**Hand-over after the visit to the network training centre**

They train network technicians and show test equipment at fairs. They want a small tracked robot with a screen for a face. It drives up to a rack, shows results and plugs into copper and fibre networks. We expect 200 a year.

**Network side**
- Nine plug-in slots at 4 HP (20.32 mm) pitch, with 4U panels.
- At delivery: six copper ports and three fibre ports, all tested at a full 1 Gbit/s. The other slots are blanked.

**Face and tools**
- Screen at least 200 mm across its diagonal. It turns 40° to each side and nods 15° each way.
- Visitors touch it: a 20 N push on the middle of the screen must do no harm.
- A powered tool point on each side. One tool presses a button 240 mm above the floor on their rack, and may weigh 150 g with its load, all taken at its tip; the other carries a patch lead.

**Driving**
- 0.4 m/s on hard indoor floors, ramps of 1 in 8, thresholds of 10 mm, turning on the spot.
- It must see the floor from 0.5 m ahead.

**Size and power**
- At most 450 wide, 500 long and 600 mm high, with leads and aerials fitted.
- One person lifts it: 12 kg at most, tools included.
- Two hours on a charge. It recharges overnight from their 24 V, 4 A adapters with 5.5 x 2.1 plugs.

**Safety**
- A latching emergency stop cuts all motion and leaves the computer on.
- No 12 mm finger may get into the running gear from the side.

**Money**
- They will pay about 6,000 euros, so parts and assembly should stay under 3,000. At this volume we can't carry many expensive tools.

Dusty equipment rooms, 5 to 35 °C. Processes and suppliers are open.

## Design

**What the brief asks of the tracks**

I size the drive for 12 kg, or 118 N. A 1 in 8 ramp takes 118 × 0.124 = 15 N. Turning on the spot is harder. With rubber at a friction of 0.65, a ground run of 267 mm and tracks 318 mm apart, each track needs 0.65 × 118 × 0.267 / 4 / 0.318 = 16 N.

**Torso between the tracks, not on them**

Nine slots take 9 × 20.32 = 183 mm. With walls and side covers the torso is 238 wide. If it stood on the tracks, the robot would be narrower, but the torso's floor would rise from 58 to above 160 mm and the aerial tips from 529 to over 630. The limit is 600. So the torso hangs between two 74 mm tracks, and the whole is 398 wide over the outermost screw heads.

**A triangular track**

A flat oval would need about 78 chain pitches and no top wheel. But its take-up must shift either the front wheel or the motor. I use 82 pitches in a triangle: front idler, top idler and rear sprocket. Only the top idler moves, from -4 to +15 mm on a jack bolt reached from outside. Raising it by 15 takes up about 17 mm of a 781 mm chain, or 2 %.

A moulded rubber belt would need a tool as long as its loop for 400 belts a year. A standard 06B-1 chain with tabs carries 41 shoes a track instead. That is 16,400 equal acetal shoes a year, which pay for one small mould. TPU pads snap on as tread.

**Drive and its bearings**

A 12 V gearmotor gives 1 N m rated at 120 rpm, and 3 N m peak. On a sprocket of 36.5 mm pitch radius that is 27 N rated and 82 N peak a track, against the 16 N needed. Speed is 2 × 24 × 9.525 = 457 mm/s.

The hub runs between a 6801 bearing in the motor mount and a 608 in a cap on the outer plate, so the gearbox carries hardly any wheel load. Two tie posts stand in reamed holes in both 2.5 mm plates and keep the bearings in line. The motors are 108 long and face each other across the hull, with 28 mm between them.

**Testing at line rate**

Sending test traffic to the computer over USB 2.0 fails at once: 480 Mbit/s against 1,000. Each card therefore makes and counts its own frames, and the backplane carries only power, settings and counts. Cards slide in milled acetal shelves. Two aluminium bars behind the backplane lead the push of plugging in to the side walls.

**A neck with a hole through it**

A servo straight under the neck would be simplest, but it blocks the way for the head's cables. I put it 40 mm aside, with two 40-tooth gears of module 1. The post keeps an 11 mm bore for three cables, and runs in two 20 x 32 x 7 bearings.

- **Yaw:** the head's inertia is about 0.7 × 0.226² / 12 = 0.003 kg m². Reaching 90°/s in 0.2 s takes 0.024 N m, against 0.3 rated.
- **Tilt:** the screen's middle is 54 mm above the axis, so 20 N gives 1.08 N m. The leaning head adds an estimated 0.17. The servo peaks at 1.5 N m.
- **Neck bearings:** the push acts 113 mm above the upper bearing, and the bearings are 16 mm apart. They carry about 141 and 161 N, which is little for their size.

**Shoulders without moving cables**

A servo out in the tool point would swing its cable with it. Instead each servo lies inside the torso, above the cards, and turns a stub in two 6801 bearings. The wand's tip is 161.5 mm from the axis: 0.15 × 9.81 × 0.1615 = 0.24 N m, against 0.6 rated. The wand plugs into a pod, down to a magnet, and a pin keys it. The lead carrier takes the pod's place on the stub. It weighs about 0.27 kg, but its centre of mass lies within 53 mm of the axis, so without its lead it needs at most 0.14 N m.

**Processes that 200 a year can pay for**

- **Hull and torso:** 5052 sheet, 1.5 and 2 mm, laser-cut and bent, with clinch nuts. No tools of their own.
- **Track plates, neck deck, head frame:** 6061 plate, laser-cut, then drilled or bored where they fit something.
- **Rollers, shafts, housings of neck and shoulders:** turned, acetal where shoes run and aluminium where bearings need a firm seat.
- **Side covers:** vacuum-formed ABS with 20° of draft. Injection moulds for two large covers are the kind of expensive tool that this volume can't carry.
- **Head shell, fascia, guards, lead carrier, wand:** printed in nylon powder.
- **Shoes, pads, caps:** the only injection-moulded pieces.

**Power, air and leads**

The pack holds 14.4 × 10.4 = 150 Wh, so two hours allow 75 W on average. With nine cards the electronics take 14.4 × 3.3 = 48 W, which leaves 27 W for motion. Charging at 2 A takes at least 10.4 / 2 = 5.2 h. The stop button's two contacts hold a relay and a transistor in series, which feed every drive; computer and fan have their own rail.

One fan on the rear cover draws air through two filters, up through the cards and over motors and battery. Motor leads run under the rear deck. The neck's cables unplug in the head.

**Assembly and service**

Track modules, card cage, shoulder cartridges and head are built on the bench. The cage goes on the floor, then brackets, shell, shoulders, side covers and pan. Each track hangs on two screw heads while its four bolts go in. Head, cards, control board, computer, battery, rear deck and rear cover follow. The rear cover gives access to control board and computer. A shoulder comes out from outside, once its lead is unplugged and pod, track and side cover are off.

**Check against the brief**

The model still lacks what is called for below: the motors' brakes, the head's spring, dust filter and seals, and the controller's limits on the nod and on a lasting push.

- **Slots and ports:** nine slots, six copper and three fibre ports: met. Line rate: to be tested; the cards' chips are not drawn, and their logic is still to be written.
- **Screen:** window 202 x 114, diagonal 232; turns 45°, nods 20°: met.
- **20 N push:** 1.25 of 1.5 N m: met on paper for a short push, to be tested. That is four times the servo's rated 0.3, so if a push lasts, the controller must let the head yield onto its stop pin before the servo overheats; how soon has to be worked out. A push at the screen's edge can turn the neck.
- **Tool load:** met, 0.24 of 0.6 N m. The wand itself takes about 94 of the 150 g.
- **Patch lead:** the carrier is there; handling to be tested.
- **Button at 240 mm:** met on paper. The axis is at 238, and the wand's pad is 18 mm across. The fibre leads stand 99 mm ahead of the torso, so to pass them by 10 mm the tip must reach 52 + 99 + 10 = 161 mm from the axis; it reaches 161.5. A tip at 89.5 would pass the tracks' guards by 10 mm, but miss the button with network leads plugged in. Upright, the wand ends 400 mm above the floor. The lower ends of the upright aerials come down to 401 as the head nods 20°, but only to 404 at 15°. So the controller must hold the nod to 15° while a shoulder stands within 20° of upright; the model doesn't have this limit yet.
- **Speed:** 0.46 m/s at rated speed: met. **Ramp and turning:** enough force on paper, to be tested.
- **Thresholds:** track plates clear the floor by 12.5 mm and the belly's screws by 19, so there is room; climbing is to be tested.
- **View:** a camera 254 mm up whose view reaches 35° down sees the floor from 254 / tan 35° = 363 mm: met on its catalogue field.
- **Size:** 398 wide, or about 420 with the lead carrier on, 428 long with fibre leads, or 437 with the wand held out ahead, 529 high: met.
- **Mass:** my budget was 9.6 kg; the pieces add up to about 10.9 with tools, which leaves 1.1 for the brakes and the head's spring, filter and seals. Within 12 only if these keep to that; to be weighed.
- **Two hours:** to be tested. **Overnight charge:** at least 5.2 h, and a timer ends it after 6.6: met on paper, provided that the pack stays below the charger's limit of 40 °C in a 35 °C room, which is to be tested.
- **Emergency stop:** missed as yet; that it cuts the drives' power is to be tested. There is no holding brake, so on a ramp the robot may creep after a stop, and the unpowered head may sink onto its stop pin. Before release, each gearmotor must get a spring-applied brake that can hold the robot on the ramp alone, and the tilt axis a spring that balances the head. The brakes' room between the motors, current and mass have to be worked out, and so do the spring's rate, room and anchors. A shoulder may sink as well, since the wand loads it with 0.24 N m; whether its gears hold that without power is to be tested.
- **Dust, 5 to 35 °C:** both air inlets have filters, and felt rings seal neck and shoulders; to be tested. The head's 13 vents have no filter and the slot in which its post swings is open, and the fan can draw dust from there down the neck's 11 mm bore. The vents must get a filter, the slot a flexible cover, and the bore a seal round its cables.
- **Fingers:** slots in the outer plates are at most 10 mm wide. A 16 mm hole at each drive axle would leave the hub's turning end within reach, so the bearing cap's outer end is closed, 1.5 mm clear of the hub and the inner ring. Shields rise with the top idler to cover the gap beside the track; to be gauged over its whole travel.
- **Cost:** not costed; parts and assembly must be priced against the 3,000 euros before release. One family of small moulds, bent sheet, formed covers and a standard chain serve it.

One more trade-off: to take a chain off, two rivets must be drilled out.

design.py (build123d, millimetres) builds the pieces and their assembly, and ends with product, the parts list, where each made piece names the folder of its shop programs. Its other words: bodies: what moves as one, the first standing still; joins: how the copies of a body hold; joints: a tree, each at 0 in the pose drawn; flexible: thin and springy; stops: copies that meet at the end of a range; couples: gears, screws, belts and cables; rolls: how it runs on the floor; cables: drawn only; order: each copy with the way it comes from, and how far; show: about six seconds of the product at work; set: formed after fitting; along: threaded on before the wire is fixed; beside: lies by the product; yearly: how many are made in a year; spec: the ratings, loads, sizes and flows of such a product; drives: what moves each axis; tools: tool points with their payload. Part 1 of 5:

FILE: design.py
"""Tracked network-technician robot: a nine-slot card shelf on two triangular tracks, with a screen head and two shoulder pods."""

import functools
import math
from collections import defaultdict

from build123d import *


X, Y, Z = Vector(1, 0, 0), Vector(0, 1, 0), Vector(0, 0, 1)
SIDES = (-1, 1)
THIN, SHEET, TRACK_PLATE, PLATE, PCB = 1.5, 2, 2.5, 3, 1.6
PITCH = {2: 0.4, 2.5: 0.45, 3: 0.5, 4: 0.7, 5: 0.8}  # ISO 261 coarse threads
CLEAR = {2: 2.4, 2.5: 2.9, 3: 3.4, 4: 4.5, 5: 5.5}  # ISO 273 medium clearance holes
CLINCH_HOLE = {3: 4.2, 4: 5.4, 5: 6.4}
STANDOFF_HOLE = 4.2
TAPPING_PILOT = {2.2: 1.7, 2.9: 2.3}
BEARINGS = {"608": (8, 22, 7), "6801": (12, 21, 5), "6804": (20, 32, 7)}  # ISO 15: bore, outside, width
LEAD_IN, RING_PRESS, METAL_PRESS, ACETAL_PRESS, GLUE_GAP, PILOT_PLAY = 0.4, 0.012, 0.02, 0.09, 0.03, 0.03


def seat(name, press=RING_PRESS):
    """Bore and depth that hold a bearing's outer ring. Shafts are nominal: an ISO 492 bore is up to 0.008 under, a light press."""
    return BEARINGS[name][1] - press, BEARINGS[name][2]


# Tracks: rubber-padded acetal shoes riveted on an ISO 606 06B-1 chain, whose outer links have K1 tabs
TRACK_X, TRACK_W = 159, 74
HULL_X = TRACK_X - TRACK_W / 2
SPAN = TRACK_W - 2 * TRACK_PLATE
CHAIN_P, CHAIN_ROLLER, CHAIN_PIN, CHAIN_PLATE_H = 9.525, 6.35, 3.28, 8.2
CHAIN_INNER, CHAIN_MIDDLE, CHAIN_OUTER, CHAIN_PIN_L, CHAIN_PLATE_T = 5.72, 8.6, 11, 13, 1.1
TAB_Z, TAB_X, TAB_W = 6.5, 13.5, 8
CLIP_T, CLIP_W, CLIP_GROOVE, CLIP_CATCH, CLIP_SLIDE, CLIP_PIN_END = 0.5, 6, 2.4, 0.3, 5, 7.3  # the connecting link's spring clip
RIVET_D, RIVET_HOLE, RIVET_HEAD, RIVET_TAIL, RIVET_SEAT = 3.2, 3.3, (6.4, 1), (4.4, 2.6), (7, 1.1)  # ISO 15977 blind rivet as set
CHAIN_PITCHES, GROUND_PITCHES, SLOPE_PITCHES, SLOPE = 82, 28, 14, 43.6
SPROCKET_WRAP, FRONT_WRAP, TOP_WRAP = 10, 6, 3  # links on each wheel
SHOE_W, SHOE_L, SHOE_H, SHOE_SKIN, SHOE_RIB, PAD_T = 63, 18.4, 10.5, 1.4, 1.6, 1.6
SHOE_TOP = SHOE_H - PAD_T
SHOE_UNDER = SHOE_TOP - SHOE_SKIN
CROSS_RIB_FOOT, CROSS_RIB_NOTCH, TAB_PLAY = 1.5, (6.6, 4.4, 2), 0.15  # the notch (half width, height, corner) clears the chain
PAD_SLOT_X, PAD_SLOT, PAD_GROOVE, PAD_MARK = 14.5, (8, 2), (0.6, 0.4), (4, 6, 0.6)
PAD_STUD, PAD_STUDS = (2.6, 3.4, 1.1), [(x, s * y) for x, y in ((-27.5, 4.8), (-18.5, 4.8), (0, 2.2), (18.5, 4.8), (27.5, 4.8)) for s in SIDES]  # stem, barb, its height
TENON, CAP, CAP_FOOT = (3, 5.6, 2.3), (4.5, 15.5, 6.6), 3
PRONG_Y, PRONG_T, PRONG_L, PRONG_CATCH, CAP_LEDGE, CAP_PLAY = 5, 0.9, 4.4, 0.4, 3.2, 0.1
ROLLER_D, ROLLER_W, WAIST_W, WAIST_D, CUP_D, CUP_DEPTH = 60, 62, 16.6, 36, 53, 19.5
IDLER_D, IDLER_CUP_D, IDLER_WAIST_D, IDLER_RIB_D, IDLER_RIB_W = 54, 47, 41, 48.3, 5
SPROCKET_Z, SPROCKET_T, SPROCKET_TIP_D, SPROCKET_SEAT, SPROCKET_FLANK = 24, 5, 78, 6.5, 25
SPROCKET_R, SPROCKET_CLOCK = CHAIN_P / 2 / math.sin(math.pi / SPROCKET_Z), 180 / SPROCKET_Z  # a tooth stands in line with the hub's set screws
HUB_D, HUB_FLANGE_D, HUB_PCD, HUB_BORE_DEPTH, HUB_FLOAT, HUB_SET_X = 18, 44, 32, 22.5, 0.1, (-22.5, -16.5)
SLEEVE, SLEEVE_NIP = (6, 4.5, 24), 0.1  # ISO 13337 spring pins round the hub's bolts carry the torque and limit the squeeze on the drums
DRUM_D, DRUM_RIM, DRUM_WEB = 72.3, 2.5, (SLEEVE[2] + SLEEVE_NIP - WAIST_W) / 2
HUB_FLANGE_T = (WAIST_W - SPROCKET_T) / 2
DRUM_W = (ROLLER_W - WAIST_W) / 2
END_CAP_D, END_CAP_T, END_CAP_PCD, END_CAP_PILOT, END_CAP_FLOOR = 38, 9, 30, 20, 2.5
MOTOR_D, MOTOR_L, MOTOR_PILOT, MOTOR_PCD, MOTOR_SHAFT = 36, 108, 22, 28, 26
MOTOR_MOUNT_D, MOTOR_MOUNT_T, MOTOR_FLANGE, MOTOR_FLANGE_PCD = 38, 9.5, (54, 4), 46
FRONT_AXLE = (14, SHOE_H + IDLER_D / 2)
ROAD_AXLE = (FRONT_AXLE[0] + GROUND_PITCHES * CHAIN_P / 2, SHOE_H + ROLLER_D / 2)
DRIVE_AXLE = (FRONT_AXLE[0] + GROUND_PITCHES * CHAIN_P, SHOE_H + SPROCKET_R * math.cos(math.pi / SPROCKET_Z))
AXLE_D, AXLE_SHOULDER_D, SPACER_D = 8, 11, 12
AXLE_SHOULDER_L = ROLLER_W - 2 * CUP_DEPTH - 2 * BEARINGS["608"][2]
SPACER_L = SPAN / 2 - ROLLER_W / 2 + CUP_DEPTH
TENSION_TRAVEL, TENSION_YOKE_DROP, TENSION_YOKE_W, TENSION_BAR, TENSION_BAR_DROP = (-4, 15), 36, 28, 12, 54  # 15 takes up 2 % of the chain
GUIDE_Y, GUIDE_L, GUIDE_PLAY, GUIDE_H, GUIDE_GROOVE, GUIDE_SCREW = (81, 214), 36, 1, 13, (17, 6), (11, 9.5)
SHIELD_R, SHIELD_TIP_R, SHIELD_WINGS = 22, 4, ((1, 25, 116), (-1, 48, 60))  # side, fall and length of each wing; they lie 5 under the runs at the end of the travel
PLATE_R, REAR_EDGE_DROP = (25, 34, 24), 3  # round front, drive and top axle; the rear edge falls away toward the top, so that a slack run stays off it
TIE_POSTS, POST_D, POST_SPIGOT, POST_THREAD = ((48, 62), (233, 59)), 10, (6, 2.2), 12
MOUNT_Z, BRACKET_BOLT_Y, HULL_BOLT_Y, HANGER_Y, HANGER_HOLE = 41, (53, 67), (192, 230), (100, 207), (7.2, 9)
PLATE_WINDOWS = (((60, 58), (94, 58), (94, 122), (60, 90)), ((116, 58), (182, 58), (182, 106), (116, 130)))  # the torso's side covers these
FINGER_SLOT, SPANNER_SLOT, SPANNER_DROP = 8, (74, 10), 44.5  # a 12 mm finger passes none of them
INNER_SLOTS = ((110, 136, MOUNT_Z), (158, 174, MOUNT_Z), (192, 246, 72), (192, 222, 84))  # from y, to y, z
OUTER_SLOTS = ((46, 134, MOUNT_Z), (160, 250, MOUNT_Z), (60, 94, 55), (116, 220, 55), (60, 94, 67), (116, 220, 67), (152, 222, 80), (54, 94, 93), (116, 210, 93), (66, 94, 105), (116, 182, 105), (116, 150, 117))
GUARD_R, GUARD_T, GUARD_L, GUARD_ARC, GUARD_X, GUARD_CREASE = 42.5, 5.5, 49, 25, (-26, 36), 20
GUARD_TAB, GUARD_EDGE_R, GUARD_TILT = (26, 41, 58, 2), 2, SLOPE + 1
GUARD_SHEET, GUARD_SCREWS, GUARD_SCREW_EDGE, GUARD_NOSE = 1.2, ((8, 18), (24, 3), (40, 18)), 5, 41.5
TONGUE_END_X, TONGUE_Z, PRINT_PLAY = 8, GUARD_R + (GUARD_T - GUARD_SHEET) / 2, 0.15
TONGUE_Y = (GUARD_SCREWS[0][0] - GUARD_SCREW_EDGE, GUARD_SCREWS[-1][0] + GUARD_SCREW_EDGE)

# Hull
FLOOR_Z, PAN_Z, PAN_Y, PAN_RIM_Z, PAN_SIDE_END, PAN_PLAY = 58, 22, (78, 308), 53, 260, 0.2
PAN_X, PAN_TOP = HULL_X - SHEET - PAN_PLAY, PAN_Z + THIN
BRACKET_X, BRACKET_Y, BRACKET_FOOT_Z, BRACKET_BUMP = 62, (8, 75), 33, (78, 30.5, 14)
DECK_Z, DECK_LIP_Z, DECK_SKIRT_Z, DECK_FRONT_SCREW, DECK_REAR_SCREW = 76, 90, 65, (91, 84.5), (80, 42)
BATTERY, BATTERY_Y, BATTERY_PLAY, BATTERY_NOTCH, HEAT_SHIELD = (148, 68, 38), 217, 0.7, (154, 179), (140, 6)
BATTERY_PAD, PAD_SQUEEZE = (120, 26, 3), 1
STRAP_W, STRAP_FOOT_X, STRAP_SCREW_X = 30, 93, 85
AIR_INLET, AIR_INLET_Y = (120, 70), 122
FILTER, FILTER_Z, REAR_FILTER_Z, FILTER_POST, FILTER_POST_X = (120, 26, 6), 41, 60, 6, 54
MOTOR_TIE_Y, OVER_BATTERY_Z, OVER_BACKPLANE_Z = 170, 70, 241

# Torso
TORSO_W, TORSO_D, ROOF_Z, ROOF_R = 224, 190, 280, 18
POST_SCREW_X, POST_SCREW_Z = 106, (79, 130, 203, 254)
WALL_X, WALL_FLANGE_X, WALL_LEDGE, LEDGE_TAB, WALL_FOOT_X, WALL_FOOT_Y = 95, 111, (80, 20, 98), 16, 104, (24, 60, 110, 170)
WALL_WINDOWS = (((64, 143), (96, 78)), ((164, 143), (30, 78)))
COVER_X, COVER_DRAFT, COVER_EDGE_R, COVER_FOOT_R, COVER_GAP = 119, 20, 5, 12, 0.3
COVER_STANDOFF, COVER_HOLE, COVER_SEAT_D, COVER_SCREWS = 20, 4.8, 9, [(y, z) for y in (30, 160) for z in (92, 194)]
DOOR, DOOR_Z, DOOR_SCREW, DOOR_OPENING_W, DOOR_OPENING_TOP = (196, 169), 175.5, (91, 77), 170, 246
STOP_AT, SWITCH_AT, JACK_AT, FAN_AT = (50, 224), (62, 118), (62, 146), (-45, 208)
FAN, FAN_HOLES, FAN_HOLE_D = (60, 15), 50, 4.3
GROMMET, GROMMET_Z = (3, 6, 9), 257.5  # bore, panel hole, flange
FASCIA_W, FASCIA_OUT, FASCIA_Z, FASCIA_R, FASCIA_BACK, TRIM_T = 186, 8, (246.5, 284), 7, 20, 5
FASCIA_SCREW, TRIM_SCREWS, STATUS_LED, STATUS_HOLE = (45, 254), ((-3.5, 252), (-1.5, 276.5)), (73.5, 261), 5.2
PANE_T, PANE_TOP, FASCIA_WALL = 1, FASCIA_Z[1] - FASCIA_R, 2
CAMERA, CAMERA_Z, CAMERA_SCREW_X, CAMERA_SOCKET, CAMERA_PLAY = (50, 18, 14), 254, 19, (10, 3), 0.3  # it looks ahead through the fascia's smoked pane
LENS_X, LENS_D, LENS_HOLE, CAMERA_LUG = (-11, 0, 11), 7, 9, (2.5, 9)
CAMERA_BACK, CAMERA_BAY_X = PANE_T + FASCIA_WALL - FASCIA_OUT + CAMERA[1], CAMERA[0] / 2 + CAMERA_PLAY
STRIP_H, STRIP_SCREW_X, SILL, LED_SEAT = 6, 70, (199, 8), 4

# Card shelf: IEC 60297 slots of 4 HP with 4U panels
SLOT_P, SLOTS, FACE, FACE_Z, FACE_SCREW = 20.32, 9, (20, 173, 2), 153, 76
SLOT_X = [(k - (SLOTS - 1) / 2) * SLOT_P for k in range(SLOTS)]
WINDOW_W, WINDOW_TOP = SLOTS * SLOT_P + 0.6, FACE_Z + FACE[1] / 2 + 0.3
RAIL, RAIL_Z, RAIL_END_HOLE, RAIL_SHELF_HOLE, BACKPLANE_Y = (16, 10), 74, 10, (SLOT_X[-2], 12.5), 115
SHELF_W, SHELF_T, SHELF_Y, SHELF_GROOVE, SHELF_VENT = 185, 6, (2.5, 113), (2.2, 2.3), (12, 76)
CARD_X, CARD, CARD_TONGUE, CARD_SCREW, CARD_TAB, CARD_LEAD_IN = -7, (97.5, 130), (8, 27.8), (6, 33), (10, 10), (5, 2)
GROOVE_X = CARD_X + PCB / 2
SOCKET, BACKPLANE, BACKPLANE_SCREW_X = (9.3, 33, 15.5), (188, 162), SLOT_X[::4]
BACKPLANE_PLUGS = {"power": ("VH3", 45, 55), "data": ("PH4", 71, 55)}
STIFFENER, STIFFENER_Z, STIFFENER_SCREW_X = (8, 6), 21, (SLOT_X[1] + GROOVE_X + SLOT_P / 2, SLOT_X[-2] + GROOVE_X - SLOT_P / 2)
RJ45, RJ45_Z, RJ45_MOUTH = (21.3, 16, 13.5), (17.5, 0, -17.5), (0.5, 11, 12.7)  # IEC 60603-7 jacks
SFP_CAGE, SFP_Z, SFP_NOSE, SFP_OUT, SFP_NOTCH = (48.7, 14.5, 9.7), -7, (13.4, 8.5), 12, (3.7, 16.5)  # INF-8074 SFP, whose cage overhangs the board
BARB, BARB_AT = (2.5, 2.5, 0.4), 2  # latches of the SFP and the LC plug
LC_PITCH, LC_L, FIBRE_D, FIBRE_R, FIBRE_DROP = 6.25, 46, 5.6, 40, 30  # IEC 61754-20 LC duplex
BOOT_D, BOOT_ANGLE = 7.6, 45
LAMP_X, LAMP_Z, LAMP_D, PORT_R = -2.9, (50.5, 41.5), 3, 1.2
PANEL_SCREW_HOLE, PANEL_SLEEVE, PANEL_SCREW, THUMB_KNOB = 5, (6.4, 5, 0.7), (11, 4.8, 1.9), (7, 3)  # it backs out 5.5, and its tip lies 4 deep in the rail
GRIP, GRIP_Z, GRIP_SCREW_Z = (10.6, 14, 10), -1, 12
TRAY_Y, TRAY_Z, TRAY_SCREW, BOARD_STANDOFF = 126, (76, 196), (137, (85, 179)), 8
CONTROL, CONTROL_AT = (110, 146), (-28, 136)
CONTROL_HOLES = [(x, y) for x in (-50, 50) for y in (-68, 0, 68)] + [(-13, -68), (0, 68)]
CONNECTORS = {"XT60": (15.6, 8.2, 24), "XT30": (10.2, 5.2, 16), "VH6": (23.7, 8.5, 16.5), "VH3": (11.8, 8.5, 16.5), "VH2": (7.9, 8.5, 16.5), "XH6": (17.4, 5.8, 9.8), "XH4": (12.4, 5.8, 9.8),
              "XH2": (7.4, 5.8, 9.8), "EH3": (10, 3.8, 8.1), "PH4": (9.9, 4.5, 8), "PH3": (7.9, 4.5, 8), "PH2": (5.9, 4.5, 8), "ZH2": (4.5, 3.5, 5.6)}  # Amass and JST headers with their plugs in
LEAD_HOLES = {"XT60": (2, 7.2, 0, 4.5), "XT30": (2, 5, 0, 1.8), "VH6": (6, 3.96, 0.55, 1.7), "VH3": (3, 3.96, 0.55, 1.7), "VH2": (2, 3.96, 0.55, 1.7)}  # count, pitch, offset and size of the thick pins' holes
# Kind, x, y and turn on the board; only leads with the same pins and voltage have the same kind
CONTROL_PLUGS = {"battery": ("XT60", 0, -66, 0), "right motor": ("VH6", -30, -66, 0), "left motor": ("VH6", 30, -66, 0), "thermistor": ("PH2", -49, -56, 90), "charge": ("VH2", -48, -44, 90),
                 "switch": ("XT30", -49, -11, 90), "fan": ("XH2", -49, 11, 90), "computer": ("XH6", -49, 26, 90), "stop": ("XH4", -49, 44, 90), "status": ("ZH2", -49, 56, 90), "backplane": ("VH3", -37, 66, 0),
                 "head": ("PH3", -23, 66, 0), "right shoulder": ("EH3", -11, 66, 0), "yaw": ("EH3", 11, 66, 0), "tilt": ("EH3", 24, 66, 0), "left shoulder": ("EH3", 37, 66, 0)}
COMPUTER, COMPUTER_AT, COMPUTER_HOLES = (56, 85), (56, 140), (49, 58)

# Servos: 28.5 x 46.5 x 34 bus servos with a 20.5 horn
SERVO_W, SERVO_L, SERVO_H, SERVO_NOSE = 28.5, 46.5, 34, 11.25
SERVO_HOLES = [(u, v) for u in (-8, 32) for v in (-11, 11)]
HORN_D, HORN_T, HORN_PCD, HORN_PILOT = 20.5, 2, 16, 8
COUPLER_D, COUPLER_T, COUPLER_SLOT, COUPLER_SEAT, TANG_W, TANG_L = 22, 7, 3, 3, 4, 3.2
PILOT, STOP_PIN, STOP_PIN_R = (3, 2), (3, 8), (6, 14)  # the pilot centres a housing on its servo before the screws are tightened

# Shoulders
AXIS_Y, SHOULDER_Z, POD_X = 52, 238, 149
POD_D, POD_Z, POD_BORE, POD_RING_T, POD_FLOOR, POD_SEAT, STUB_D = 30, (-19.5, 19), 22, 2.5, 12, 11, 20
HOUSING_D, HOUSING_PCD, SHOULDER_END_X, SHOULDER_NOSE_D = 48, 41, 124, 38
SHOULDER_PLATE_U, SHOULDER_PLATE_SCREWS = (-30, 47), ((-25, -14), (-25, 14), (42, 0))
SERVO_SCREW_ROOM, SHOULDER_CAVITY, FELT, FELT_BORE = (33, 2), (23, 10.5), (28, 2.5), 19
MAGNET, STUB_END_X, WAND_KEY, WAND_KEY_R, WAND_KEY_OUT = (12, 3), 155, (2.5, 8), 9.3, 3

# Neck
NECK_D, NECK_BORE, NECK_SPIGOT, TILT_Z = 20, 11, (16, 21), 322
NECK_STANDOFF, ROOF_SCREW = 14, (87, 46)
NECK_DECK_Z = ROOF_Z - THIN - NECK_STANDOFF
NECK_DECK_SCREW, NECK_HOUSING_L, NECK_BEARING_UP = (86, (28, 90)), 21, 2
GEAR_M, GEAR_Z, GEAR_W, GEAR_BACKLASH, GEAR_FOOT = 1, 40, 5.5, 0.1, NECK_DECK_Z + 6
YAW_RANGE, TILT_RANGE, SHOULDER_RANGE, YAW_STOP_R, YAW_STOP_PIN = 45, 20, (-30, 120), 14.5, (5, 10)
SHOULDER_OVERRUN, TILT_OVERRUN = 5, 2  # from the end of a range to its stop
NECK_FOOT = NECK_DECK_Z - NECK_HOUSING_L - 3
YOKE_D, YOKE_FLAT, YOKE_SHOULDER_X, TILT_SERVO_X = 24, 10, 13, 30
TILT_BLOCK_T, TILT_BLOCK_H, TILT_HOUSING_TOP, TILT_BLOCK_SCREW_Z, TILT_HOUSING_SCREW_Z = 7, 34, 36, (-12.5, 12.5), (-13, 22)

# Head, about the tilt axis
HEAD_W, HEAD_Z, HEAD_R, HEAD_FRONT, HEAD_WALL = 226, (-21, 126), 7, -24, 2
SCREEN, SCREEN_Z, PANEL, PANEL_Z = (202, 114), 54, (208, 122.5, 4.5), 53.5
FRAME_BACK = -SERVO_W / 2
HEAD_SEAM = FRAME_BACK - PLATE
HEAD_ROWS = [(-8, 225.6, -20.8, 125.6, 7), (0, 223.6, -20.6, 123, 9), (10, 215, -20.2, 115, 14), (18, 196, -19.8, 102, 19), (24, 160, -19.4, 80, 22)]  # y, width, z0, z1, corner
FRAME_SCREWS, SHELL_SCREWS = [(x, z) for x in (-70, 70) for z in (-13.5, 119)], [(x, z) for x in (-108, 108) for z in (-10, 52, 114)]
BUTTON_AT, BUTTON_D, BUTTON_HOLE = (85.5, -13), 7.5, 6.2
ANTENNA_AT, ANTENNA_X, ANTENNA, ANTENNA_STUB = (-7, 94), 124.5, (9, 11, 113), 8
ANTENNA_SEAT_X, ANTENNA_PAD_X, NECK_SLOT_END, HEAD_BACK_R = 112.4, 109.6, 21, 0.8
ANTENNA_HOLE = 6.5  # RP-SMA bulkhead, 1/4-36
DRIVER, DRIVER_AT, DRIVER_HOLES, RADIO, RADIO_AT, RADIO_HOLES = (70, 46), (-8, 82), (62, 38), (26, 44), (62, 76), 36

# The shoulders' two tools, which lie by the robot: a bogie that carries a patch lead, and a wand that presses buttons
BOGIE_AT, BOGIE_AXLES, BOGIE_NECK_D = (-338, 183, ROLLER_D / 2), ((0, 0), (54, 41)), (13, 38)
BOGIE_W, BOGIE_WAIST, BOGIE_NOSE_D, BOGIE_EDGE = 76, 17, 53, 1.5
BOGIE_HUB_D, BOGIE_HUB_Y, BOGIE_HUB_END, BOGIE_RECESS = 57, 53, 48.5, (44, 4)
BOGIE_CUP_DEPTH, BOGIE_CUP, BOGIE_WALL, BOGIE_GAP, BOGIE_FLOAT = 21, (48, 42), 2.5, 1, 0.3
BOGIE_PIN_D, BOGIE_PIN_BORE, BOGIE_PIN_HEAD, BOGIE_SOCKET_DEPTH = 8, 4.2, (13, 2), 5
BOGIE_INSERT, BOGIE_INSERT_R, BOGIE_KEY_HOLE, BOGIE_BOSS_D = (5, 6), 13, 7, 12
WAND_AT, WAND_ASKEW, WAND_X, WAND_H, WAND_L, WAND_R = (137.5, -57), -3, (-13.5, 11.5), 27, 138, (12, 1.5)  # its tip passes plugged-in fibre leads by 10
FERRULE_D, FERRULE_BORE, FERRULE_T = 22, 18, 1
FERRULE_SPIGOT, WAND_TIP_T, WAND_PLUG, POLE_L = (19.9, 3.5), 5, (POD_BORE - 0.3, 10), 6


def polar(r, angle):
    return r * math.cos(math.radians(angle)), r * math.sin(math.radians(angle))


def circle(pcd, count, start=0, z=0):
    return [(*polar(pcd / 2, start + 360 * k / count), z) for k in range(count)]


def corners(size, centre=(0, 0)):
    return [(centre[0] + a * size[0] / 2, centre[1] + b * size[1] / 2) for a in SIDES for b in SIDES]


def chain_run(start, headings):
    pins = [start]
    for heading in headings:
        pins.append(tuple(a + b for a, b in zip(pins[-1], polar(CHAIN_P, heading))))
    return pins


def lay_chain():
    """Link middles and headings round sprocket, ground run, front idler, slope and top idler; the rear run sags."""
    tooth, wrap = 360 / SPROCKET_Z, 2 * math.degrees(math.atan(CHAIN_P / IDLER_D))
    start = tuple(a + b for a, b in zip(DRIVE_AXLE, polar(SPROCKET_R, tooth * (SPROCKET_WRAP + 0.5) - 90)))
    headings = [tooth * k - 180 for k in range(SPROCKET_WRAP, 0, -1)] + [180] * (GROUND_PITCHES + 1)
    headings += [180 - wrap * (k + 1) for k in range(FRONT_WRAP)] + [SLOPE] * SLOPE_PITCHES
    crest = chain_run(chain_run(start, headings)[-2], [SLOPE])
    top = tuple((a + b) / 2 + c for a, b, c in zip(*crest, polar(IDLER_D / 2, SLOPE - 90)))
    headings += [SLOPE - wrap * (k + 1) for k in range(TOP_WRAP)]
    last, free = chain_run(start, headings)[-1], CHAIN_PITCHES - len(headings)
    low, high = 0, 0.1
    for _ in range(50):
        sag = (low + high) / 2
        low, high = (sag, high) if CHAIN_P * math.sin(free * sag / 2) / math.sin(sag / 2) > math.dist(last, start) else (low, sag)
    chord = math.atan2(start[1] - last[1], start[0] - last[0])
    headings += [math.degrees(chord + (k - (free - 1) / 2) * sag) for k in range(free)]
    pins = chain_run(start, headings)
    return [((a[0] + b[0]) / 2, (a[1] + b[1]) / 2, h) for a, b, h in zip(pins, pins[1:], headings)], top


LINKS, TOP_AXLE = lay_chain()
OUTER_LINKS, INNER_LINKS = LINKS[::2], LINKS[1::2]
TENSION_BAR_AT = (TOP_AXLE[0], TOP_AXLE[1] - TENSION_BAR_DROP)
JOINING_LINK, REAR_RUN = OUTER_LINKS[27], LINKS[-6]  # the connecting link lies on the front slope; the rear guide lies between drum and shields
GUIDES = [(y, SHOE_H + GUIDE_PLAY, 0) for y in GUIDE_Y] + [(*(a + b for a, b in zip(REAR_RUN, polar(GUIDE_PLAY / 2, REAR_RUN[2] - 90))), REAR_RUN[2] + 180)]
GUIDE_SCREWS = [tuple(a + b + c for a, b, c in zip(at, polar(s * GUIDE_SCREW[0], lean), polar(GUIDE_SCREW[1], lean + 90))) for *at, lean in GUIDES for s in SIDES]
GUARD_HOLES = [tuple(a + b + c for a, b, c in zip(FRONT_AXLE, polar(u, GUARD_TILT), polar(v, GUARD_TILT + 90))) for u, v in GUARD_SCREWS]
MOTOR_HOLES = circle(MOTOR_PCD, 4, 45)
MOTOR_FLANGE_HOLES = [(DRIVE_AXLE[0] + u, DRIVE_AXLE[1] + v) for u, v, _ in circle(MOTOR_FLANGE_PCD, 3, 30)]
END_CAP_HOLES = [(DRIVE_AXLE[0] + u, DRIVE_AXLE[1] + v) for u, v, _ in circle(END_CAP_PCD, 3)]
RAIL_ENDS = [(y, FACE_Z + s * RAIL_Z) for y in (THIN + RAIL_END_HOLE, BACKPLANE_Y - RAIL_END_HOLE) for s in SIDES]
STIFFENER_ENDS = [(BACKPLANE_Y + PCB + STIFFENER[0] / 2, FACE_Z + s * STIFFENER_Z) for s in SIDES]
SHELF_SCREWS = [(s * RAIL_SHELF_HOLE[0], y) for s in SIDES for y in (THIN + RAIL_SHELF_HOLE[1], BACKPLANE_Y - RAIL_SHELF_HOLE[1])]
HOUSING_HOLES, HOUSING_THREAD, HUB_HOLES = circle(HOUSING_PCD, 3, 60), 7.5, circle(HUB_PCD, 3, 60)
SHOULDER_SCREWS = [(AXIS_Y + u, SHOULDER_Z + v) for u, v, _ in HOUSING_HOLES]
SHOULDER_NUTS = [(AXIS_Y + u, SHOULDER_Z + v) for u, v in SHOULDER_PLATE_SCREWS]
NECK_SCREWS = [(u, AXIS_Y + v) for u, v, _ in HOUSING_HOLES]
YAW_SERVO_X, HALF_TOOTH = GEAR_M * GEAR_Z, 180 / GEAR_Z
YAW_SERVO_HOLES = [(YAW_SERVO_X + v, AXIS_Y + u) for u, v in SERVO_HOLES]
FAN_SCREWS, CAMERA_SCREWS = corners((FAN_HOLES, FAN_HOLES), FAN_AT), [(s * CAMERA_SCREW_X, CAMERA_BACK + CAMERA_LUG[0], CAMERA_Z) for s in SIDES]
DOOR_SCREWS = [(s * DOOR_SCREW[0], DOOR_Z + k * DOOR_SCREW[1]) for s in SIDES for k in (-1, 0, 1)]
HEAD_BOARD_HOLES = corners(DRIVER_HOLES, DRIVER_AT) + [(RADIO_AT[0], RADIO_AT[1] + s * RADIO_HOLES / 2) for s in SIDES]

# Features that many pieces share; each works on the part that is being built.
BASE = (Align.CENTER, Align.CENTER, Align.MIN)
CUT = Mode.SUBTRACT


def block(x0, x1, y0, y1, z0, z1, mode=Mode.ADD):
    with Locations((min(x0, x1), min(y0, y1), min(z0, z1))):
        Box(abs(x1 - x0), abs(y1 - y0), abs(z1 - z0), align=Align.MIN, mode=mode)


def bosses(d, points, way, length, mode=Mode.ADD):
    with Locations(*[Plane(Vector(p), z_dir=way) for p in points]):
        Cylinder(d / 2, length, align=BASE, mode=mode)


def cones(d0, d1, points, way, length, mode=Mode.ADD):
    with Locations(*[Plane(Vector(p), z_dir=way) for p in points]):
        Cone(d0 / 2, d1 / 2, length, align=BASE, mode=mode)


def holes(d, points, way, depth):
    bosses(d, points, way, depth, CUT)


def drilled(d, points, way, depth):
    """Blind holes that end in a 118 degree point."""
    holes(d, points, way, depth)
    cones(d, 0, [Vector(p) + way * depth for p in points], way, 0.3 * d, CUT)


def tapped(size, points, way, depth):
    """Blind threads, drilled three pitches deeper."""
    drilled(size - PITCH[size], points, way, depth + 3 * PITCH[size])
    holes(size, points, way, depth)


def countersunk(size, points, way, depth):
    """Clearance holes with a 90 degree seat for an ISO 10642 head."""
    holes(CLEAR[size], points, way, depth)
    cones(2.24 * size, 0, points, way, 1.12 * size, CUT)


def flange(start, end, out, turn, t, leg):
    """A right-angled bend of inner radius t along start-end, which lies on its inner face, and a leg that stands leg above that face."""
    start, end = Vector(start), Vector(end)
    with BuildSketch(Plane(start, x_dir=out, z_dir=out.cross(turn))) as section:
        with Locations((0, t)):
            Circle(2 * t)
            Circle(t, mode=CUT)
            Rectangle(2 * t, 2 * t, align=(Align.MIN, Align.MAX), mode=Mode.INTERSECT)
        with Locations((t, t)):
            Rectangle(t, leg - t, align=Align.MIN)
    extrude(section.sketch, amount=(end - start).length, dir=(end - start).normalized())


def rib(x0, x1, y0, y1, root, tip, mode=Mode.ADD):
    """A moulded rib from z = root to z = tip, with one degree of draft."""
    lean = abs(tip - root) * math.tan(math.radians(1))
    ends = []
    for z, less in ((root, 0), (tip, 2 * lean)):
        with BuildSketch(Plane(((x0 + x1) / 2, (y0 + y1) / 2, z))) as end:
            Rectangle(abs(x1 - x0) - less, abs(y1 - y0) - less)
        ends.append(end.sketch)
    loft(ends, ruled=True, mode=mode)


def turned_outline(outside, inside=(), z=0, edge=LEAD_IN):
    """Half section (r, z) from steps (diameter, length), counted up from z; outer corners are chamfered, but not beside narrow grooves."""
    walls = []
    for steps in (outside, inside or [(0, sum(length for _, length in outside))]):
        walls.append([])
        at = z
        for d, length in steps:
            walls[-1] += [Vector(d / 2, at), Vector(d / 2, at + length)]
            at += length
    ring, points = walls[0] + walls[1][::-1], []
    for a, b, c in zip(ring[-1:] + ring[:-1], ring, ring[1:] + ring[:1]):
        sharp = (b - a).cross(c - b).Z > 0 and b.X > 0 and min((b - a).length, (c - b).length) >= 2 * edge
        points += [b + (a - b).normalized() * edge, b + (c - b).normalized() * edge] if sharp else [b]
    return [(p.X, p.Y) for p in points]


def turn(outline):
    with BuildSketch(Plane.XZ) as section:
        Polygon(*outline, align=None)
    revolve(section.sketch, Axis.Z)


def gear_teeth(z):
    """Involute teeth, 20 degrees, from z upward; a tooth points along +x."""
    pitch, pressure = GEAR_M * GEAR_Z / 2, math.radians(20)
    base, root, tip = pitch * math.cos(pressure), pitch - 1.25 * GEAR_M, pitch + GEAR_M

    def flank(r):
        roll = math.acos(min(base / r, 1))
        return math.degrees((math.pi * GEAR_M / 2 - GEAR_BACKLASH) / (2 * pitch) + math.tan(pressure) - pressure - math.tan(roll) + roll)

    with BuildSketch(Plane.XY.offset(z)) as wheel:
        with BuildLine():
            for k in range(GEAR_Z):
                at = 360 * k / GEAR_Z
                for s in SIDES:
                    ThreePointArc(*[polar(r, at + s * flank(r)) for r in (root, pitch, tip)])
                Line(polar(tip, at - flank(tip)), polar(tip, at + flank(tip)))
                Line(polar(root, at + flank(root)), polar(root, at + 360 / GEAR_Z - flank(root)))
        make_face()
    with BuildSketch(Plane.XY.offset(z)) as gaps:
        Circle(tip + 1)
        add(wheel.sketch_local, mode=CUT)
    extrude(gaps.sketch, amount=GEAR_W, mode=CUT)


def wrap(circles):
    """Adds to a sketch the taut outline round circles (centre, radius), listed anticlockwise."""
    rim = []
    for (a, ra), (b, rb) in zip(circles, circles[1:] + circles[:1]):
        normal = math.degrees(math.atan2(b[1] - a[1], b[0] - a[0]) - math.acos((ra - rb) / math.dist(a, b)))
        rim += [Vector(a) + Vector(polar(ra, normal)), Vector(b) + Vector(polar(rb, normal))]
    Polygon(*rim, align=None)
    for centre, r in circles:
        with Locations(centre):
            Circle(r)


def stop_arc(half, z, depth):
    """The pocket that a coupler's stop pin swings in, half to each side of +x; the pin lies flat against its ends."""
    reach = STOP_PIN_R[1] + 0.5
    with BuildSketch(Plane.XY.offset(z)) as pocket:
        with BuildLine():
            Polyline(polar(reach, half), (0, 0), polar(reach, -half))
            CenterArc((0, 0), reach, -half, 2 * half)
        make_face()
        offset(amount=STOP_PIN[0] / 2)
    extrude(pocket.sketch, amount=depth, mode=CUT)


def across(y):
    """The plane y = constant, with the robot's x and z as its own x and y; it faces forward."""
    return Plane((0, y, 0), x_dir=X, z_dir=-Y)


def on_link(link, x=0):
    """The place of a link, or of its shoe: y runs along the chain, and z points away from the wheels."""
    y, z, heading = link
    return Pos(x, y, z) * Rot(heading, 0, 0)


def mirrored(part):
    with BuildPart() as other:
        add(mirror(part, Plane.YZ, mode=Mode.PRIVATE))
    return other.part


# Track pieces
PRONG = [(-1, PRONG_Y - PRONG_T), (PRONG_L, PRONG_Y - PRONG_T), (PRONG_L, PRONG_Y), (CAP_LEDGE + CAP_PLAY, PRONG_Y + CAP_PLAY + PRONG_CATCH), (CAP_LEDGE + CAP_PLAY, PRONG_Y), (-1, PRONG_Y)]
CAP_SLOT = (-PRONG_Y - CAP_PLAY, PRONG_Y + CAP_PLAY, SHOE_UNDER - TENON[2] - CAP_PLAY, SHOE_UNDER + CAP_PLAY)
RIVETS = [(s * CHAIN_P, 0, SHOE_TOP - RIVET_SEAT[1]) for s in SIDES]


@functools.cache
def make_track_shoe():
    """z = 0 is the chain's pin line and the face that the wheels run on. Four ribs cross the middle; the inner two take the link's tabs between them."""
    under, (notch_x, notch_z, notch_r), inner, beside_tab = SHOE_UNDER, CROSS_RIB_NOTCH, TAB_X + 0.5, TAB_W / 2 + TAB_PLAY
    with BuildPart() as shoe:
        rib(-SHOE_W / 2, SHOE_W / 2, -SHOE_L / 2, SHOE_L / 2, under, SHOE_TOP)
        for s in SIDES:
            for x in (inner + SHOE_RIB, SHOE_W / 2):
                rib(s * (x - SHOE_RIB), s * x, -SHOE_L / 2, SHOE_L / 2, under, 0)
            rib(1 - SHOE_W / 2, SHOE_W / 2 - 1, s * (SHOE_L / 2 - 0.3 - SHOE_RIB), s * (SHOE_L / 2 - 0.3), under, CROSS_RIB_FOOT)
            rib(-inner - 1, inner + 1, s * beside_tab, s * (beside_tab + SHOE_RIB), under, notch_z)
            block(s * (CHAIN_OUTER / 2 - CHAIN_PLATE_T), s * (inner + 1), -beside_tab - 1, beside_tab + 1, TAB_Z, under)
            block(s * (SHOE_W / 2 - 1), s * (SHOE_W / 2 + TENON[0]), -TENON[1] / 2, TENON[1] / 2, under - TENON[2], under)
            with BuildSketch(Plane((s * SHOE_W / 2, 0, under))):
                for e in SIDES:
                    Polygon(*[(s * x, e * y) for x, y in PRONG][::s * e], align=None)
            extrude(amount=TENON[2], dir=-Z)
        with BuildSketch(across(0)):
            RectangleRounded(2 * notch_x, 2 * notch_z, notch_r)
        extrude(amount=SHOE_L, both=True, mode=CUT)
        holes(RIVET_SEAT[0], RIVETS, Z, RIVET_SEAT[1])  # the pad covers the rivets' heads
        holes(RIVET_HOLE, RIVETS, -Z, SHOE_TOP - TAB_Z)
        holes(PAD_STUD[0], [(*p, under) for p in PAD_STUDS], Z, SHOE_SKIN)
    return shoe.part


@functools.cache
def make_track_pad():
    """The rubber tread, which lies as its shoe does; its barbed studs snap through the shoe."""
    (stem, barb_d, barb_h), (mark_w, mark_l, mark_depth) = PAD_STUD, PAD_MARK
    with BuildPart() as pad:
        rib(-SHOE_W / 2, SHOE_W / 2, -SHOE_L / 2, SHOE_L / 2, SHOE_TOP, SHOE_H)
        bosses(stem, [(*p, SHOE_UNDER) for p in PAD_STUDS], Z, SHOE_SKIN)
        cones(barb_d, stem - 0.4, [(*p, SHOE_UNDER) for p in PAD_STUDS], -Z, barb_h)
        with BuildSketch(Plane.XY.offset(SHOE_H)):
            with GridLocations(2 * PAD_SLOT_X, 0, 2, 1):
                SlotOverall(*PAD_SLOT, rotation=90)
        extrude(amount=-PAD_T, mode=CUT)
        with BuildSketch(Plane.XY.offset(SHOE_H)):
            Polygon((-mark_w / 2, -mark_l / 2), (mark_w / 2, -mark_l / 2), (0, mark_l / 2), align=None)
        extrude(amount=-mark_depth, mode=CUT)
        block(-PAD_GROOVE[0] / 2, PAD_GROOVE[0] / 2, -SHOE_L, SHOE_L, SHOE_H - PAD_GROOVE[1], SHOE_H, CUT)
    return pad.part


@functools.cache
def make_shoe_cap():
    """z = 0 lies on the shoe's end, y = 0 on its running face; the shoe's prongs hook behind the ledge."""
    x0, x1, y0, y1 = CAP_SLOT
    with BuildPart() as cap:
        with BuildSketch():
            with Locations((0, CAP_FOOT + CAP[2] / 2)):
                RectangleRounded(*CAP[1:], 1.2)
        extrude(amount=CAP[0], taper=2)
        block(x0, x1, y0, y1, 0, CAP_LEDGE, CUT)
        block(x0 - 0.6, x1 + 0.6, y0, y1, CAP_LEDGE, CAP[0], CUT)
    return cap.part


def track_plate_blank(top_slot, slots):
    """top_slot: the length that the top axle's end takes up in its slot. The tie posts' holes are reamed in one clamping with the drive axle's seat."""
    front, drive, top = zip((FRONT_AXLE, DRIVE_AXLE, TOP_AXLE), PLATE_R)
    for circles in ([front, top], [front, drive, (TOP_AXLE, PLATE_R[2] - REAR_EDGE_DROP)]):
        wrap(circles)
    with Locations(*TIE_POSTS):
        Circle(POST_SPIGOT[0] / 2, mode=CUT)
    with Locations(FRONT_AXLE, ROAD_AXLE, TENSION_BAR_AT):
        Circle(CLEAR[4] / 2, mode=CUT)
    with Locations((TOP_AXLE[0], TOP_AXLE[1] + sum(TENSION_TRAVEL) / 2)):
        SlotOverall(TENSION_TRAVEL[1] - TENSION_TRAVEL[0] + top_slot, CLEAR[4], rotation=90, mode=CUT)
    with Locations(*GUIDE_SCREWS):
        Circle(CLEAR[3] / 2, mode=CUT)
    for y0, y1, z in slots:
        with Locations(((y0 + y1) / 2, z)):
            SlotOverall(y1 - y0, FINGER_SLOT, mode=CUT)


@functools.cache
def make_inner_track_plate():
    """It hangs on the heads of two screws in the hull, by a hole and a slot, until its bolts are in."""
    with BuildPart() as plate:
        with BuildSketch(Plane.YZ):
            track_plate_blank(AXLE_D + 2, INNER_SLOTS)
            with Locations(DRIVE_AXLE):
                Circle(MOTOR_MOUNT_D / 2, mode=CUT)
            with Locations((HANGER_Y[0], MOUNT_Z)):
                Circle(HANGER_HOLE[0] / 2, mode=CUT)
            with Locations((HANGER_Y[1], MOUNT_Z)):
                SlotOverall(*HANGER_HOLE[::-1], mode=CUT)
            for outline in PLATE_WINDOWS:
                with BuildSketch(mode=Mode.PRIVATE) as window:
                    Polygon(*outline, align=None)
                    fillet(window.vertices(), 6)
                add(window.sketch_local, mode=CUT)
        extrude(amount=TRACK_PLATE)
        holes(CLEAR[3], [(0, *p) for p in MOTOR_FLANGE_HOLES], X, TRACK_PLATE)
        holes(CLINCH_HOLE[5], [(0, y, MOUNT_Z) for y in BRACKET_BOLT_Y + HULL_BOLT_Y], X, TRACK_PLATE)
    return plate.part


@functools.cache
def make_outer_track_plate():
    with BuildPart() as plate:
        with BuildSketch(Plane.YZ):
            track_plate_blank(CLEAR[4], OUTER_SLOTS)
            with Locations(DRIVE_AXLE):
                Circle(END_CAP_PILOT / 2, mode=CUT)
            with Locations((TOP_AXLE[0], TOP_AXLE[1] - SPANNER_DROP)):  # spanners reach the jack bolt's nuts through this
                SlotOverall(*SPANNER_SLOT, mode=CUT)
        extrude(amount=TRACK_PLATE)
        holes(CLEAR[3], [(0, *p) for p in END_CAP_HOLES], X, TRACK_PLATE)
        holes(CLINCH_HOLE[3], [(0, *p) for p in GUARD_HOLES], X, TRACK_PLATE)
    return plate.part


ROLLER_CORE = [seat("608", ACETAL_PRESS), (18, AXLE_SHOULDER_L), seat("608", ACETAL_PRESS)]
ROLLER_INSIDE, IDLER_INSIDE = [[(d, CUP_DEPTH), *ROLLER_CORE, (d, CUP_DEPTH)] for d in (CUP_D, IDLER_CUP_D)]
IDLER_GROOVE_W = (WAIST_W - IDLER_RIB_W) / 2
ROAD_ROLLER = turned_outline([(ROLLER_D, DRUM_W), (WAIST_D, WAIST_W), (ROLLER_D, DRUM_W)], ROLLER_INSIDE, -ROLLER_W / 2, 0.8)
IDLER = turned_outline([(IDLER_D, DRUM_W), (IDLER_WAIST_D, IDLER_GROOVE_W), (IDLER_RIB_D, IDLER_RIB_W), (IDLER_WAIST_D, IDLER_GROOVE_W), (IDLER_D, DRUM_W)], IDLER_INSIDE, -ROLLER_W / 2, 0.8)
AXLE_END, AXLE_THREAD = (SPAN - AXLE_SHOULDER_L) / 2, 10
AXLE, TOP_AXLE_BLANK = [turned_outline([(AXLE_D, AXLE_END + tang), (AXLE_SHOULDER_D, AXLE_SHOULDER_L), (AXLE_D, AXLE_END)], z=-SPAN / 2 - tang) for tang in (0, TANG_L)]
SPACER = turned_outline([(SPACER_D, SPACER_L)], [(AXLE_D + 0.1, SPACER_L)])
POST_END = (POST_SPIGOT[0] - PILOT_PLAY, POST_SPIGOT[1])
TIE_POST = turned_outline([POST_END, (POST_D, SPAN), POST_END], z=-SPAN / 2 - POST_SPIGOT[1], edge=0.3)
HUB_END, HUB_SHOULDER_X = MOTOR_MOUNT_T - TRACK_W / 2 - BEARINGS["6801"][2] + HUB_FLOAT, SPAN / 2 - END_CAP_T
HUB = turned_outline([BEARINGS["6801"][::2], (14.5, 1.5), (HUB_D - 0.04, -HUB_END - BEARINGS["6801"][2] - 1.5 - WAIST_W / 2), (HUB_FLANGE_D, HUB_FLANGE_T),
                      (HUB_D - 0.04, SPROCKET_T / 2 + HUB_SHOULDER_X - 3), (AXLE_SHOULDER_D, 3), BEARINGS["608"][::2]], z=HUB_END)
MOTOR_MOUNT = turned_outline([(MOTOR_MOUNT_D - PILOT_PLAY, TRACK_PLATE), MOTOR_FLANGE, (MOTOR_MOUNT_D, MOTOR_MOUNT_T - TRACK_PLATE - MOTOR_FLANGE[1])],
                             [(MOTOR_PILOT, 2.5), (18, MOTOR_MOUNT_T - 2.5 - BEARINGS["6801"][2]), seat("6801", -GLUE_GAP)])
MOTOR_MOUNT_HOLES = circle(MOTOR_FLANGE_PCD, 3, 60, TRACK_PLATE)
SPROCKET_BLANK = turned_outline([(SPROCKET_TIP_D, SPROCKET_T), (HUB_FLANGE_D, HUB_FLANGE_T)], [(HUB_D, SPROCKET_T + HUB_FLANGE_T)], -SPROCKET_T / 2)
DRUM = turned_outline([(DRUM_D, DRUM_W)], [(HUB_D + 0.1, DRUM_WEB), (DRUM_D - 2 * DRUM_RIM, DRUM_W - DRUM_WEB)])
DRUM_KEY_HOLE, DRUM_KEY_Z, DRUM_BOLT_HOLE = 4, [-x - WAIST_W / 2 for x in HUB_SET_X], SLEEVE[0] + 0.2
END_CAP = turned_outline([(END_CAP_D, END_CAP_T), (END_CAP_PILOT - PILOT_PLAY, 2)], [(seat("608", -GLUE_GAP)[0], BEARINGS["608"][2] + HUB_FLOAT), (16, END_CAP_T + 2 - END_CAP_FLOOR - BEARINGS["608"][2] - HUB_FLOAT), (0, END_CAP_FLOOR)])


@functools.cache
def make_road_roller():
    with BuildPart() as roller:
        turn(ROAD_ROLLER)
    return roller.part


@functools.cache
def make_idler():
    """The rib in its waist guides the chain."""
    with BuildPart() as idler:
        turn(IDLER)
    return idler.part


@functools.cache
def make_axle():
    with BuildPart() as axle:
        turn(AXLE)
        for s in SIDES:
            tapped(4, [(0, 0, s * SPAN / 2)], Z * -s, AXLE_THREAD)
    return axle.part


@functools.cache
def make_top_axle():
    """Its tang slides in the inner plate, so the track is tensioned from outside alone."""
    with BuildPart() as axle:
        turn(TOP_AXLE_BLANK)
        tapped(4, [(0, 0, SPAN / 2)], -Z, AXLE_THREAD)
        for s in SIDES:
            block(-AXLE_D, AXLE_D, s * TANG_W / 2, s * AXLE_D, -SPAN / 2 - TANG_L, -SPAN / 2, CUT)
    return axle.part


@functools.cache
def make_axle_spacer():
    with BuildPart() as spacer:
        turn(SPACER)
    return spacer.part

@functools.cache
def make_tie_post():
    """Its spigots stand in both track plates, and keep the drive axle's two bearings in line."""
    with BuildPart() as post:
        turn(TIE_POST)
        for s in SIDES:
            tapped(4, [(0, 0, s * (SPAN / 2 + POST_SPIGOT[1]))], Z * -s, POST_THREAD)
    return post.part


@functools.cache
def make_motor_mount():
    """z = 0 is the motor's face. Its bearing takes the chain's pull and the wheel's load off the gearbox."""
    with BuildPart() as mount:
        turn(MOTOR_MOUNT)
        holes(CLEAR[3], MOTOR_HOLES, Z, MOTOR_MOUNT_T)
        holes(3, MOTOR_MOUNT_HOLES, Z, MOTOR_FLANGE[1])
    return mount.part


@functools.cache
def make_drive_hub():
    """It is shut in between its two bearings; its set screws are tightened last, on the shaft's flat."""
    with BuildPart() as hub:
        turn(HUB)
        drilled(7.8, [(0, 0, HUB_END)], Z, HUB_BORE_DEPTH + 1)
        holes(8, [(0, 0, HUB_END)], Z, HUB_BORE_DEPTH)  # 8 mm D-shaft of the gearmotor
        cones(8 + 2 * LEAD_IN, 8, [(0, 0, HUB_END)], Z, LEAD_IN, CUT)
        holes(SLEEVE[0], [(x, y, -WAIST_W / 2) for x, y, _ in HUB_HOLES], Z, HUB_FLANGE_T)
        holes(4, [(0, 0, x) for x in HUB_SET_X], X, HUB_D)
    return hub.part


def sprocket_gap():
    """One ISO 606 tooth gap about +x: outer end of a flank, its foot, the seat's bottom, and the mirror of the first two."""
    foot = Vector(SPROCKET_R, 0) + Vector(polar(SPROCKET_SEAT / 2, 90 + SPROCKET_FLANK))
    end = foot + Vector(polar(6, SPROCKET_FLANK))
    return [(end.X, end.Y), (foot.X, foot.Y), (SPROCKET_R - SPROCKET_SEAT / 2, 0), (foot.X, -foot.Y), (end.X, -end.Y)]


@functools.cache
def make_sprocket():
    a, b, c, d, e = sprocket_gap()
    with BuildPart() as sprocket:
        turn(SPROCKET_BLANK)
        with BuildSketch(mode=Mode.PRIVATE) as gap:
            with BuildLine():
                Polyline(d, e, a, b)
                ThreePointArc(b, c, d)
            make_face()
        with BuildSketch(Plane.XY.offset(-SPROCKET_T / 2)):
            with PolarLocations(0, SPROCKET_Z, SPROCKET_CLOCK):
                add(gap.sketch)
        extrude(amount=SPROCKET_T, mode=CUT)
        holes(SLEEVE[0], [(x, y, -SPROCKET_T / 2) for x, y, _ in HUB_HOLES], Z, WAIST_W)
    return sprocket.part


@functools.cache
def make_drive_drum():
    with BuildPart() as drum:
        turn(DRUM)
        holes(DRUM_BOLT_HOLE, HUB_HOLES, Z, DRUM_WEB)
        holes(DRUM_KEY_HOLE, [(0, 0, z) for z in DRUM_KEY_Z], X, DRUM_D)  # for the hub's set screws and their key
    return drum.part


@functools.cache
def make_bearing_cap():
    """Its closed end keeps fingers off the turning hub."""
    with BuildPart() as cap:
        turn(END_CAP)
        holes(3, circle(END_CAP_PCD, 3), Z, END_CAP_T)
    return cap.part


@functools.cache
def make_tension_yoke():
    """About the top idler's axle, along x. Its legs are shields, which rise with the idler behind the plates and keep fingers out of both runs."""
    half, foot = SPAN / 2 - 0.5 - 2 * SHEET, SHEET - TENSION_YOKE_DROP
    with BuildPart() as yoke:
        block(-half, half, -TENSION_YOKE_W / 2, TENSION_YOKE_W / 2, foot - SHEET, foot)
        with BuildSketch(Plane.YZ) as shield:
            for side, fall, long in SHIELD_WINGS:
                tip = Vector(polar(long, -fall)) + Vector(polar(SHIELD_R - SHIELD_TIP_R, 90 - fall))
                wrap([((0, 0), SHIELD_R), ((side * tip.X, tip.Y), SHIELD_TIP_R)])
        for s in SIDES:
            flange((s * half, -TENSION_YOKE_W / 2, foot), (s * half, TENSION_YOKE_W / 2, foot), X * s, Z, SHEET, -foot)
            extrude(Pos(s * (half + SHEET), 0, 0) * shield.sketch, amount=SHEET, dir=X * s)
        holes(SPACER_D + 0.3, [(-SPAN / 2, 0, 0)], X, SPAN)
        block(-SPAN / 2, SPAN / 2, -AXLE_D / 2 - 0.15, AXLE_D / 2 + 0.15, 0, SHIELD_R, CUT)
        holes(CLEAR[5], [(0, 0, foot)], -Z, SHEET)
    return yoke.part


JACK_HOLE, THIN_NUT = 5.2, 2.5


@functools.cache
def make_tension_bar():
    """The yoke's jack bolt slides in it, and stands on it by two locked nuts."""
    with BuildPart() as bar:
        Box(SPAN, TENSION_BAR, TENSION_BAR)
        for s in SIDES:
            tapped(4, [(s * SPAN / 2, 0, 0)], X * -s, AXLE_THREAD)
        holes(JACK_HOLE, [(0, 0, TENSION_BAR / 2)], -Z, TENSION_BAR)
    return bar.part


GUIDE_RAMP, GUIDE_PILOT_DEPTH = 3, 12


@functools.cache
def make_track_guide():
    with BuildPart() as guide:
        Box(SPAN, GUIDE_L, GUIDE_H, align=BASE)
        chamfer(guide.edges().filter_by(Axis.X).group_by(Axis.Z)[0], GUIDE_RAMP)
        block(-GUIDE_GROOVE[0] / 2, GUIDE_GROOVE[0] / 2, -GUIDE_L, GUIDE_L, 0, GUIDE_GROOVE[1], CUT)
        for s in SIDES:
            drilled(TAPPING_PILOT[2.9], [(s * SPAN / 2, e * GUIDE_SCREW[0], GUIDE_SCREW[1]) for e in SIDES], X * -s, GUIDE_PILOT_DEPTH)
    return guide.part


@functools.cache
def make_right_guard():
    """About the front axle in the track's middle; y runs up the slope. Its nose is thinned, so that a wall stops at the track before the guard is pressed onto the shoes."""
    outer, (x0, x1) = GUARD_R + GUARD_T, GUARD_X
    width, tab_from, tab_to, tab_h = GUARD_TAB
    middle, ahead = (x0 + x1) / 2, Vector(0, *polar(1, 180 - GUARD_TILT))
    with BuildPart() as guard:
        with BuildSketch(across(0)) as section:
            Polygon((x0, GUARD_R), (x1, GUARD_R), (x1, outer), (x0, outer), align=None)
            fillet(section.vertices().group_by(Axis.Y)[-1], GUARD_EDGE_R)
        extrude(section.sketch, amount=-GUARD_L)
        revolve(section.sketch, Axis.X, GUARD_ARC)
        split(bisect_by=Plane(ahead * GUARD_NOSE, z_dir=ahead), keep=Keep.BOTTOM)
        block(middle - width / 2, middle + width / 2, tab_from, tab_to, GUARD_R + 1, outer + tab_h)
        fillet(guard.faces().sort_by(Axis.Z)[-1].edges(), 1.2)
        block(x0, x1, GUARD_CREASE - 0.5, GUARD_CREASE + 0.5, outer - 0.6, outer, CUT)
        block(middle - 0.5, middle + 0.5, 0, GUARD_CREASE, outer - 0.6, outer, CUT)
        block(TONGUE_END_X - 1, x1, TONGUE_Y[0] - PRINT_PLAY, TONGUE_Y[1] + PRINT_PLAY, TONGUE_Z - PRINT_PLAY, TONGUE_Z + GUARD_SHEET + PRINT_PLAY, CUT)  # for the bracket's tongue
    return guard.part


@functools.cache
def make_left_guard():
    return mirrored(make_right_guard())


@functools.cache
def make_guard_bracket():
    """It lies flat on the outer track plate, and its tongue is bonded into the guard's edge; one shape serves both sides"""
    (y0, y1), face, bend_z = TONGUE_Y, TRACK_W / 2, TONGUE_Z - GUARD_SHEET
    with BuildPart() as bracket:
        with BuildSketch(Plane.YZ.offset(face)):
            wrap([(p, GUARD_SCREW_EDGE) for p in GUARD_SCREWS])
            with Locations((y0, GUARD_SCREWS[0][1])):
                Rectangle(y1 - y0, bend_z - GUARD_SCREWS[0][1], align=Align.MIN)
        extrude(amount=GUARD_SHEET)
        flange((face, y0, bend_z), (face, y1, bend_z), Z, -X, GUARD_SHEET, face - TONGUE_END_X)
        holes(CLEAR[3], [(face, *p) for p in GUARD_SCREWS], X, GUARD_SHEET)
    return bracket.part


# Hull pieces
@functools.cache
def make_right_bracket():
    top, (y0, y1) = FLOOR_Z - SHEET, BRACKET_Y
    bump_x, bump_z, bump_r = BRACKET_BUMP
    side = HULL_X - 2 * SHEET
    with BuildPart() as bracket:
        block(BRACKET_X, side, y0 + 2 * SHEET, y1, top - SHEET, top)
        flange((side, BRACKET_BOLT_Y[0] - 9, top - SHEET), (side, y1, top - SHEET), X, -Z, SHEET, top - SHEET - MOUNT_Z + 9)
        flange((BRACKET_X, y0 + 2 * SHEET, top - SHEET), (side, y0 + 2 * SHEET, top - SHEET), -Y, -Z, SHEET, 6)
        with BuildSketch(across(y0 + SHEET)) as apron:
            Polygon((BRACKET_X, top - 7), (BRACKET_X, BRACKET_FOOT_Z), (side, BRACKET_FOOT_Z), (side, top - 7), align=None)
            fillet(apron.vertices().group_by(Axis.Y)[0].sort_by(Axis.X)[0], 10)
            with BuildSketch(mode=Mode.ADD):
                with Locations((bump_x, bump_z + bump_r)):
                    Circle(bump_r)
                    Rectangle(2 * bump_r, bump_r, align=(Align.CENTER, Align.MIN), mode=CUT)
        extrude(amount=SHEET)
        holes(CLEAR[5], [(side, y, MOUNT_Z) for y in BRACKET_BOLT_Y], X, 2 * SHEET)
        holes(CLEAR[4], [(WALL_FOOT_X, y, top) for y in WALL_FOOT_Y[:2]], -Z, SHEET)
    return bracket.part


@functools.cache
def make_left_bracket():
    return mirrored(make_right_bracket())


@functools.cache
def make_floor():
    under, side = FLOOR_Z - SHEET, HULL_X - 2 * SHEET
    with BuildPart() as floor:
        block(-SILL[0] / 2, SILL[0] / 2, -SILL[1], 0, under, FLOOR_Z)
        block(-TORSO_W / 2, TORSO_W / 2, 0, PAN_Y[0], under, FLOOR_Z)
        block(-side, side, PAN_Y[0], TORSO_D, under, FLOOR_Z)
        for s in SIDES:
            flange((s * side, PAN_Y[0], under), (s * side, TORSO_D, under), X * s, -Z, SHEET, under - MOUNT_Z + 10)
            block(s * (HULL_X - SHEET), s * HULL_X, TORSO_D, HULL_BOLT_Y[-1] + 10, MOUNT_Z - 10, MOUNT_Z + 9)
            holes(CLEAR[5], [(s * side, y, MOUNT_Z) for y in HULL_BOLT_Y], X * s, 2 * SHEET)
            holes(CLEAR[4], [(s * side, y, MOUNT_Z) for y in HANGER_Y], X * s, 2 * SHEET)
            holes(CLEAR[4], [(s * WALL_FOOT_X, y, under) for y in WALL_FOOT_Y], Z, SHEET)
            block(s * side, s * HULL_X, ROAD_AXLE[0] - 5, ROAD_AXLE[0] + 5, PAN_Z, ROAD_AXLE[1] + 5, CUT)  # clears the road axle's screw
            holes(CLEAR[3], [(s * STRIP_SCREW_X, -SILL[1] / 2, under)], Z, SHEET)
        with BuildSketch(Plane((0, AIR_INLET_Y, under))):
            RectangleRounded(*AIR_INLET, 10)
        extrude(amount=SHEET, mode=CUT)
        block(-BATTERY_NOTCH[0] / 2, BATTERY_NOTCH[0] / 2, BATTERY_NOTCH[1], TORSO_D, under, FLOOR_Z, CUT)
    return floor.part
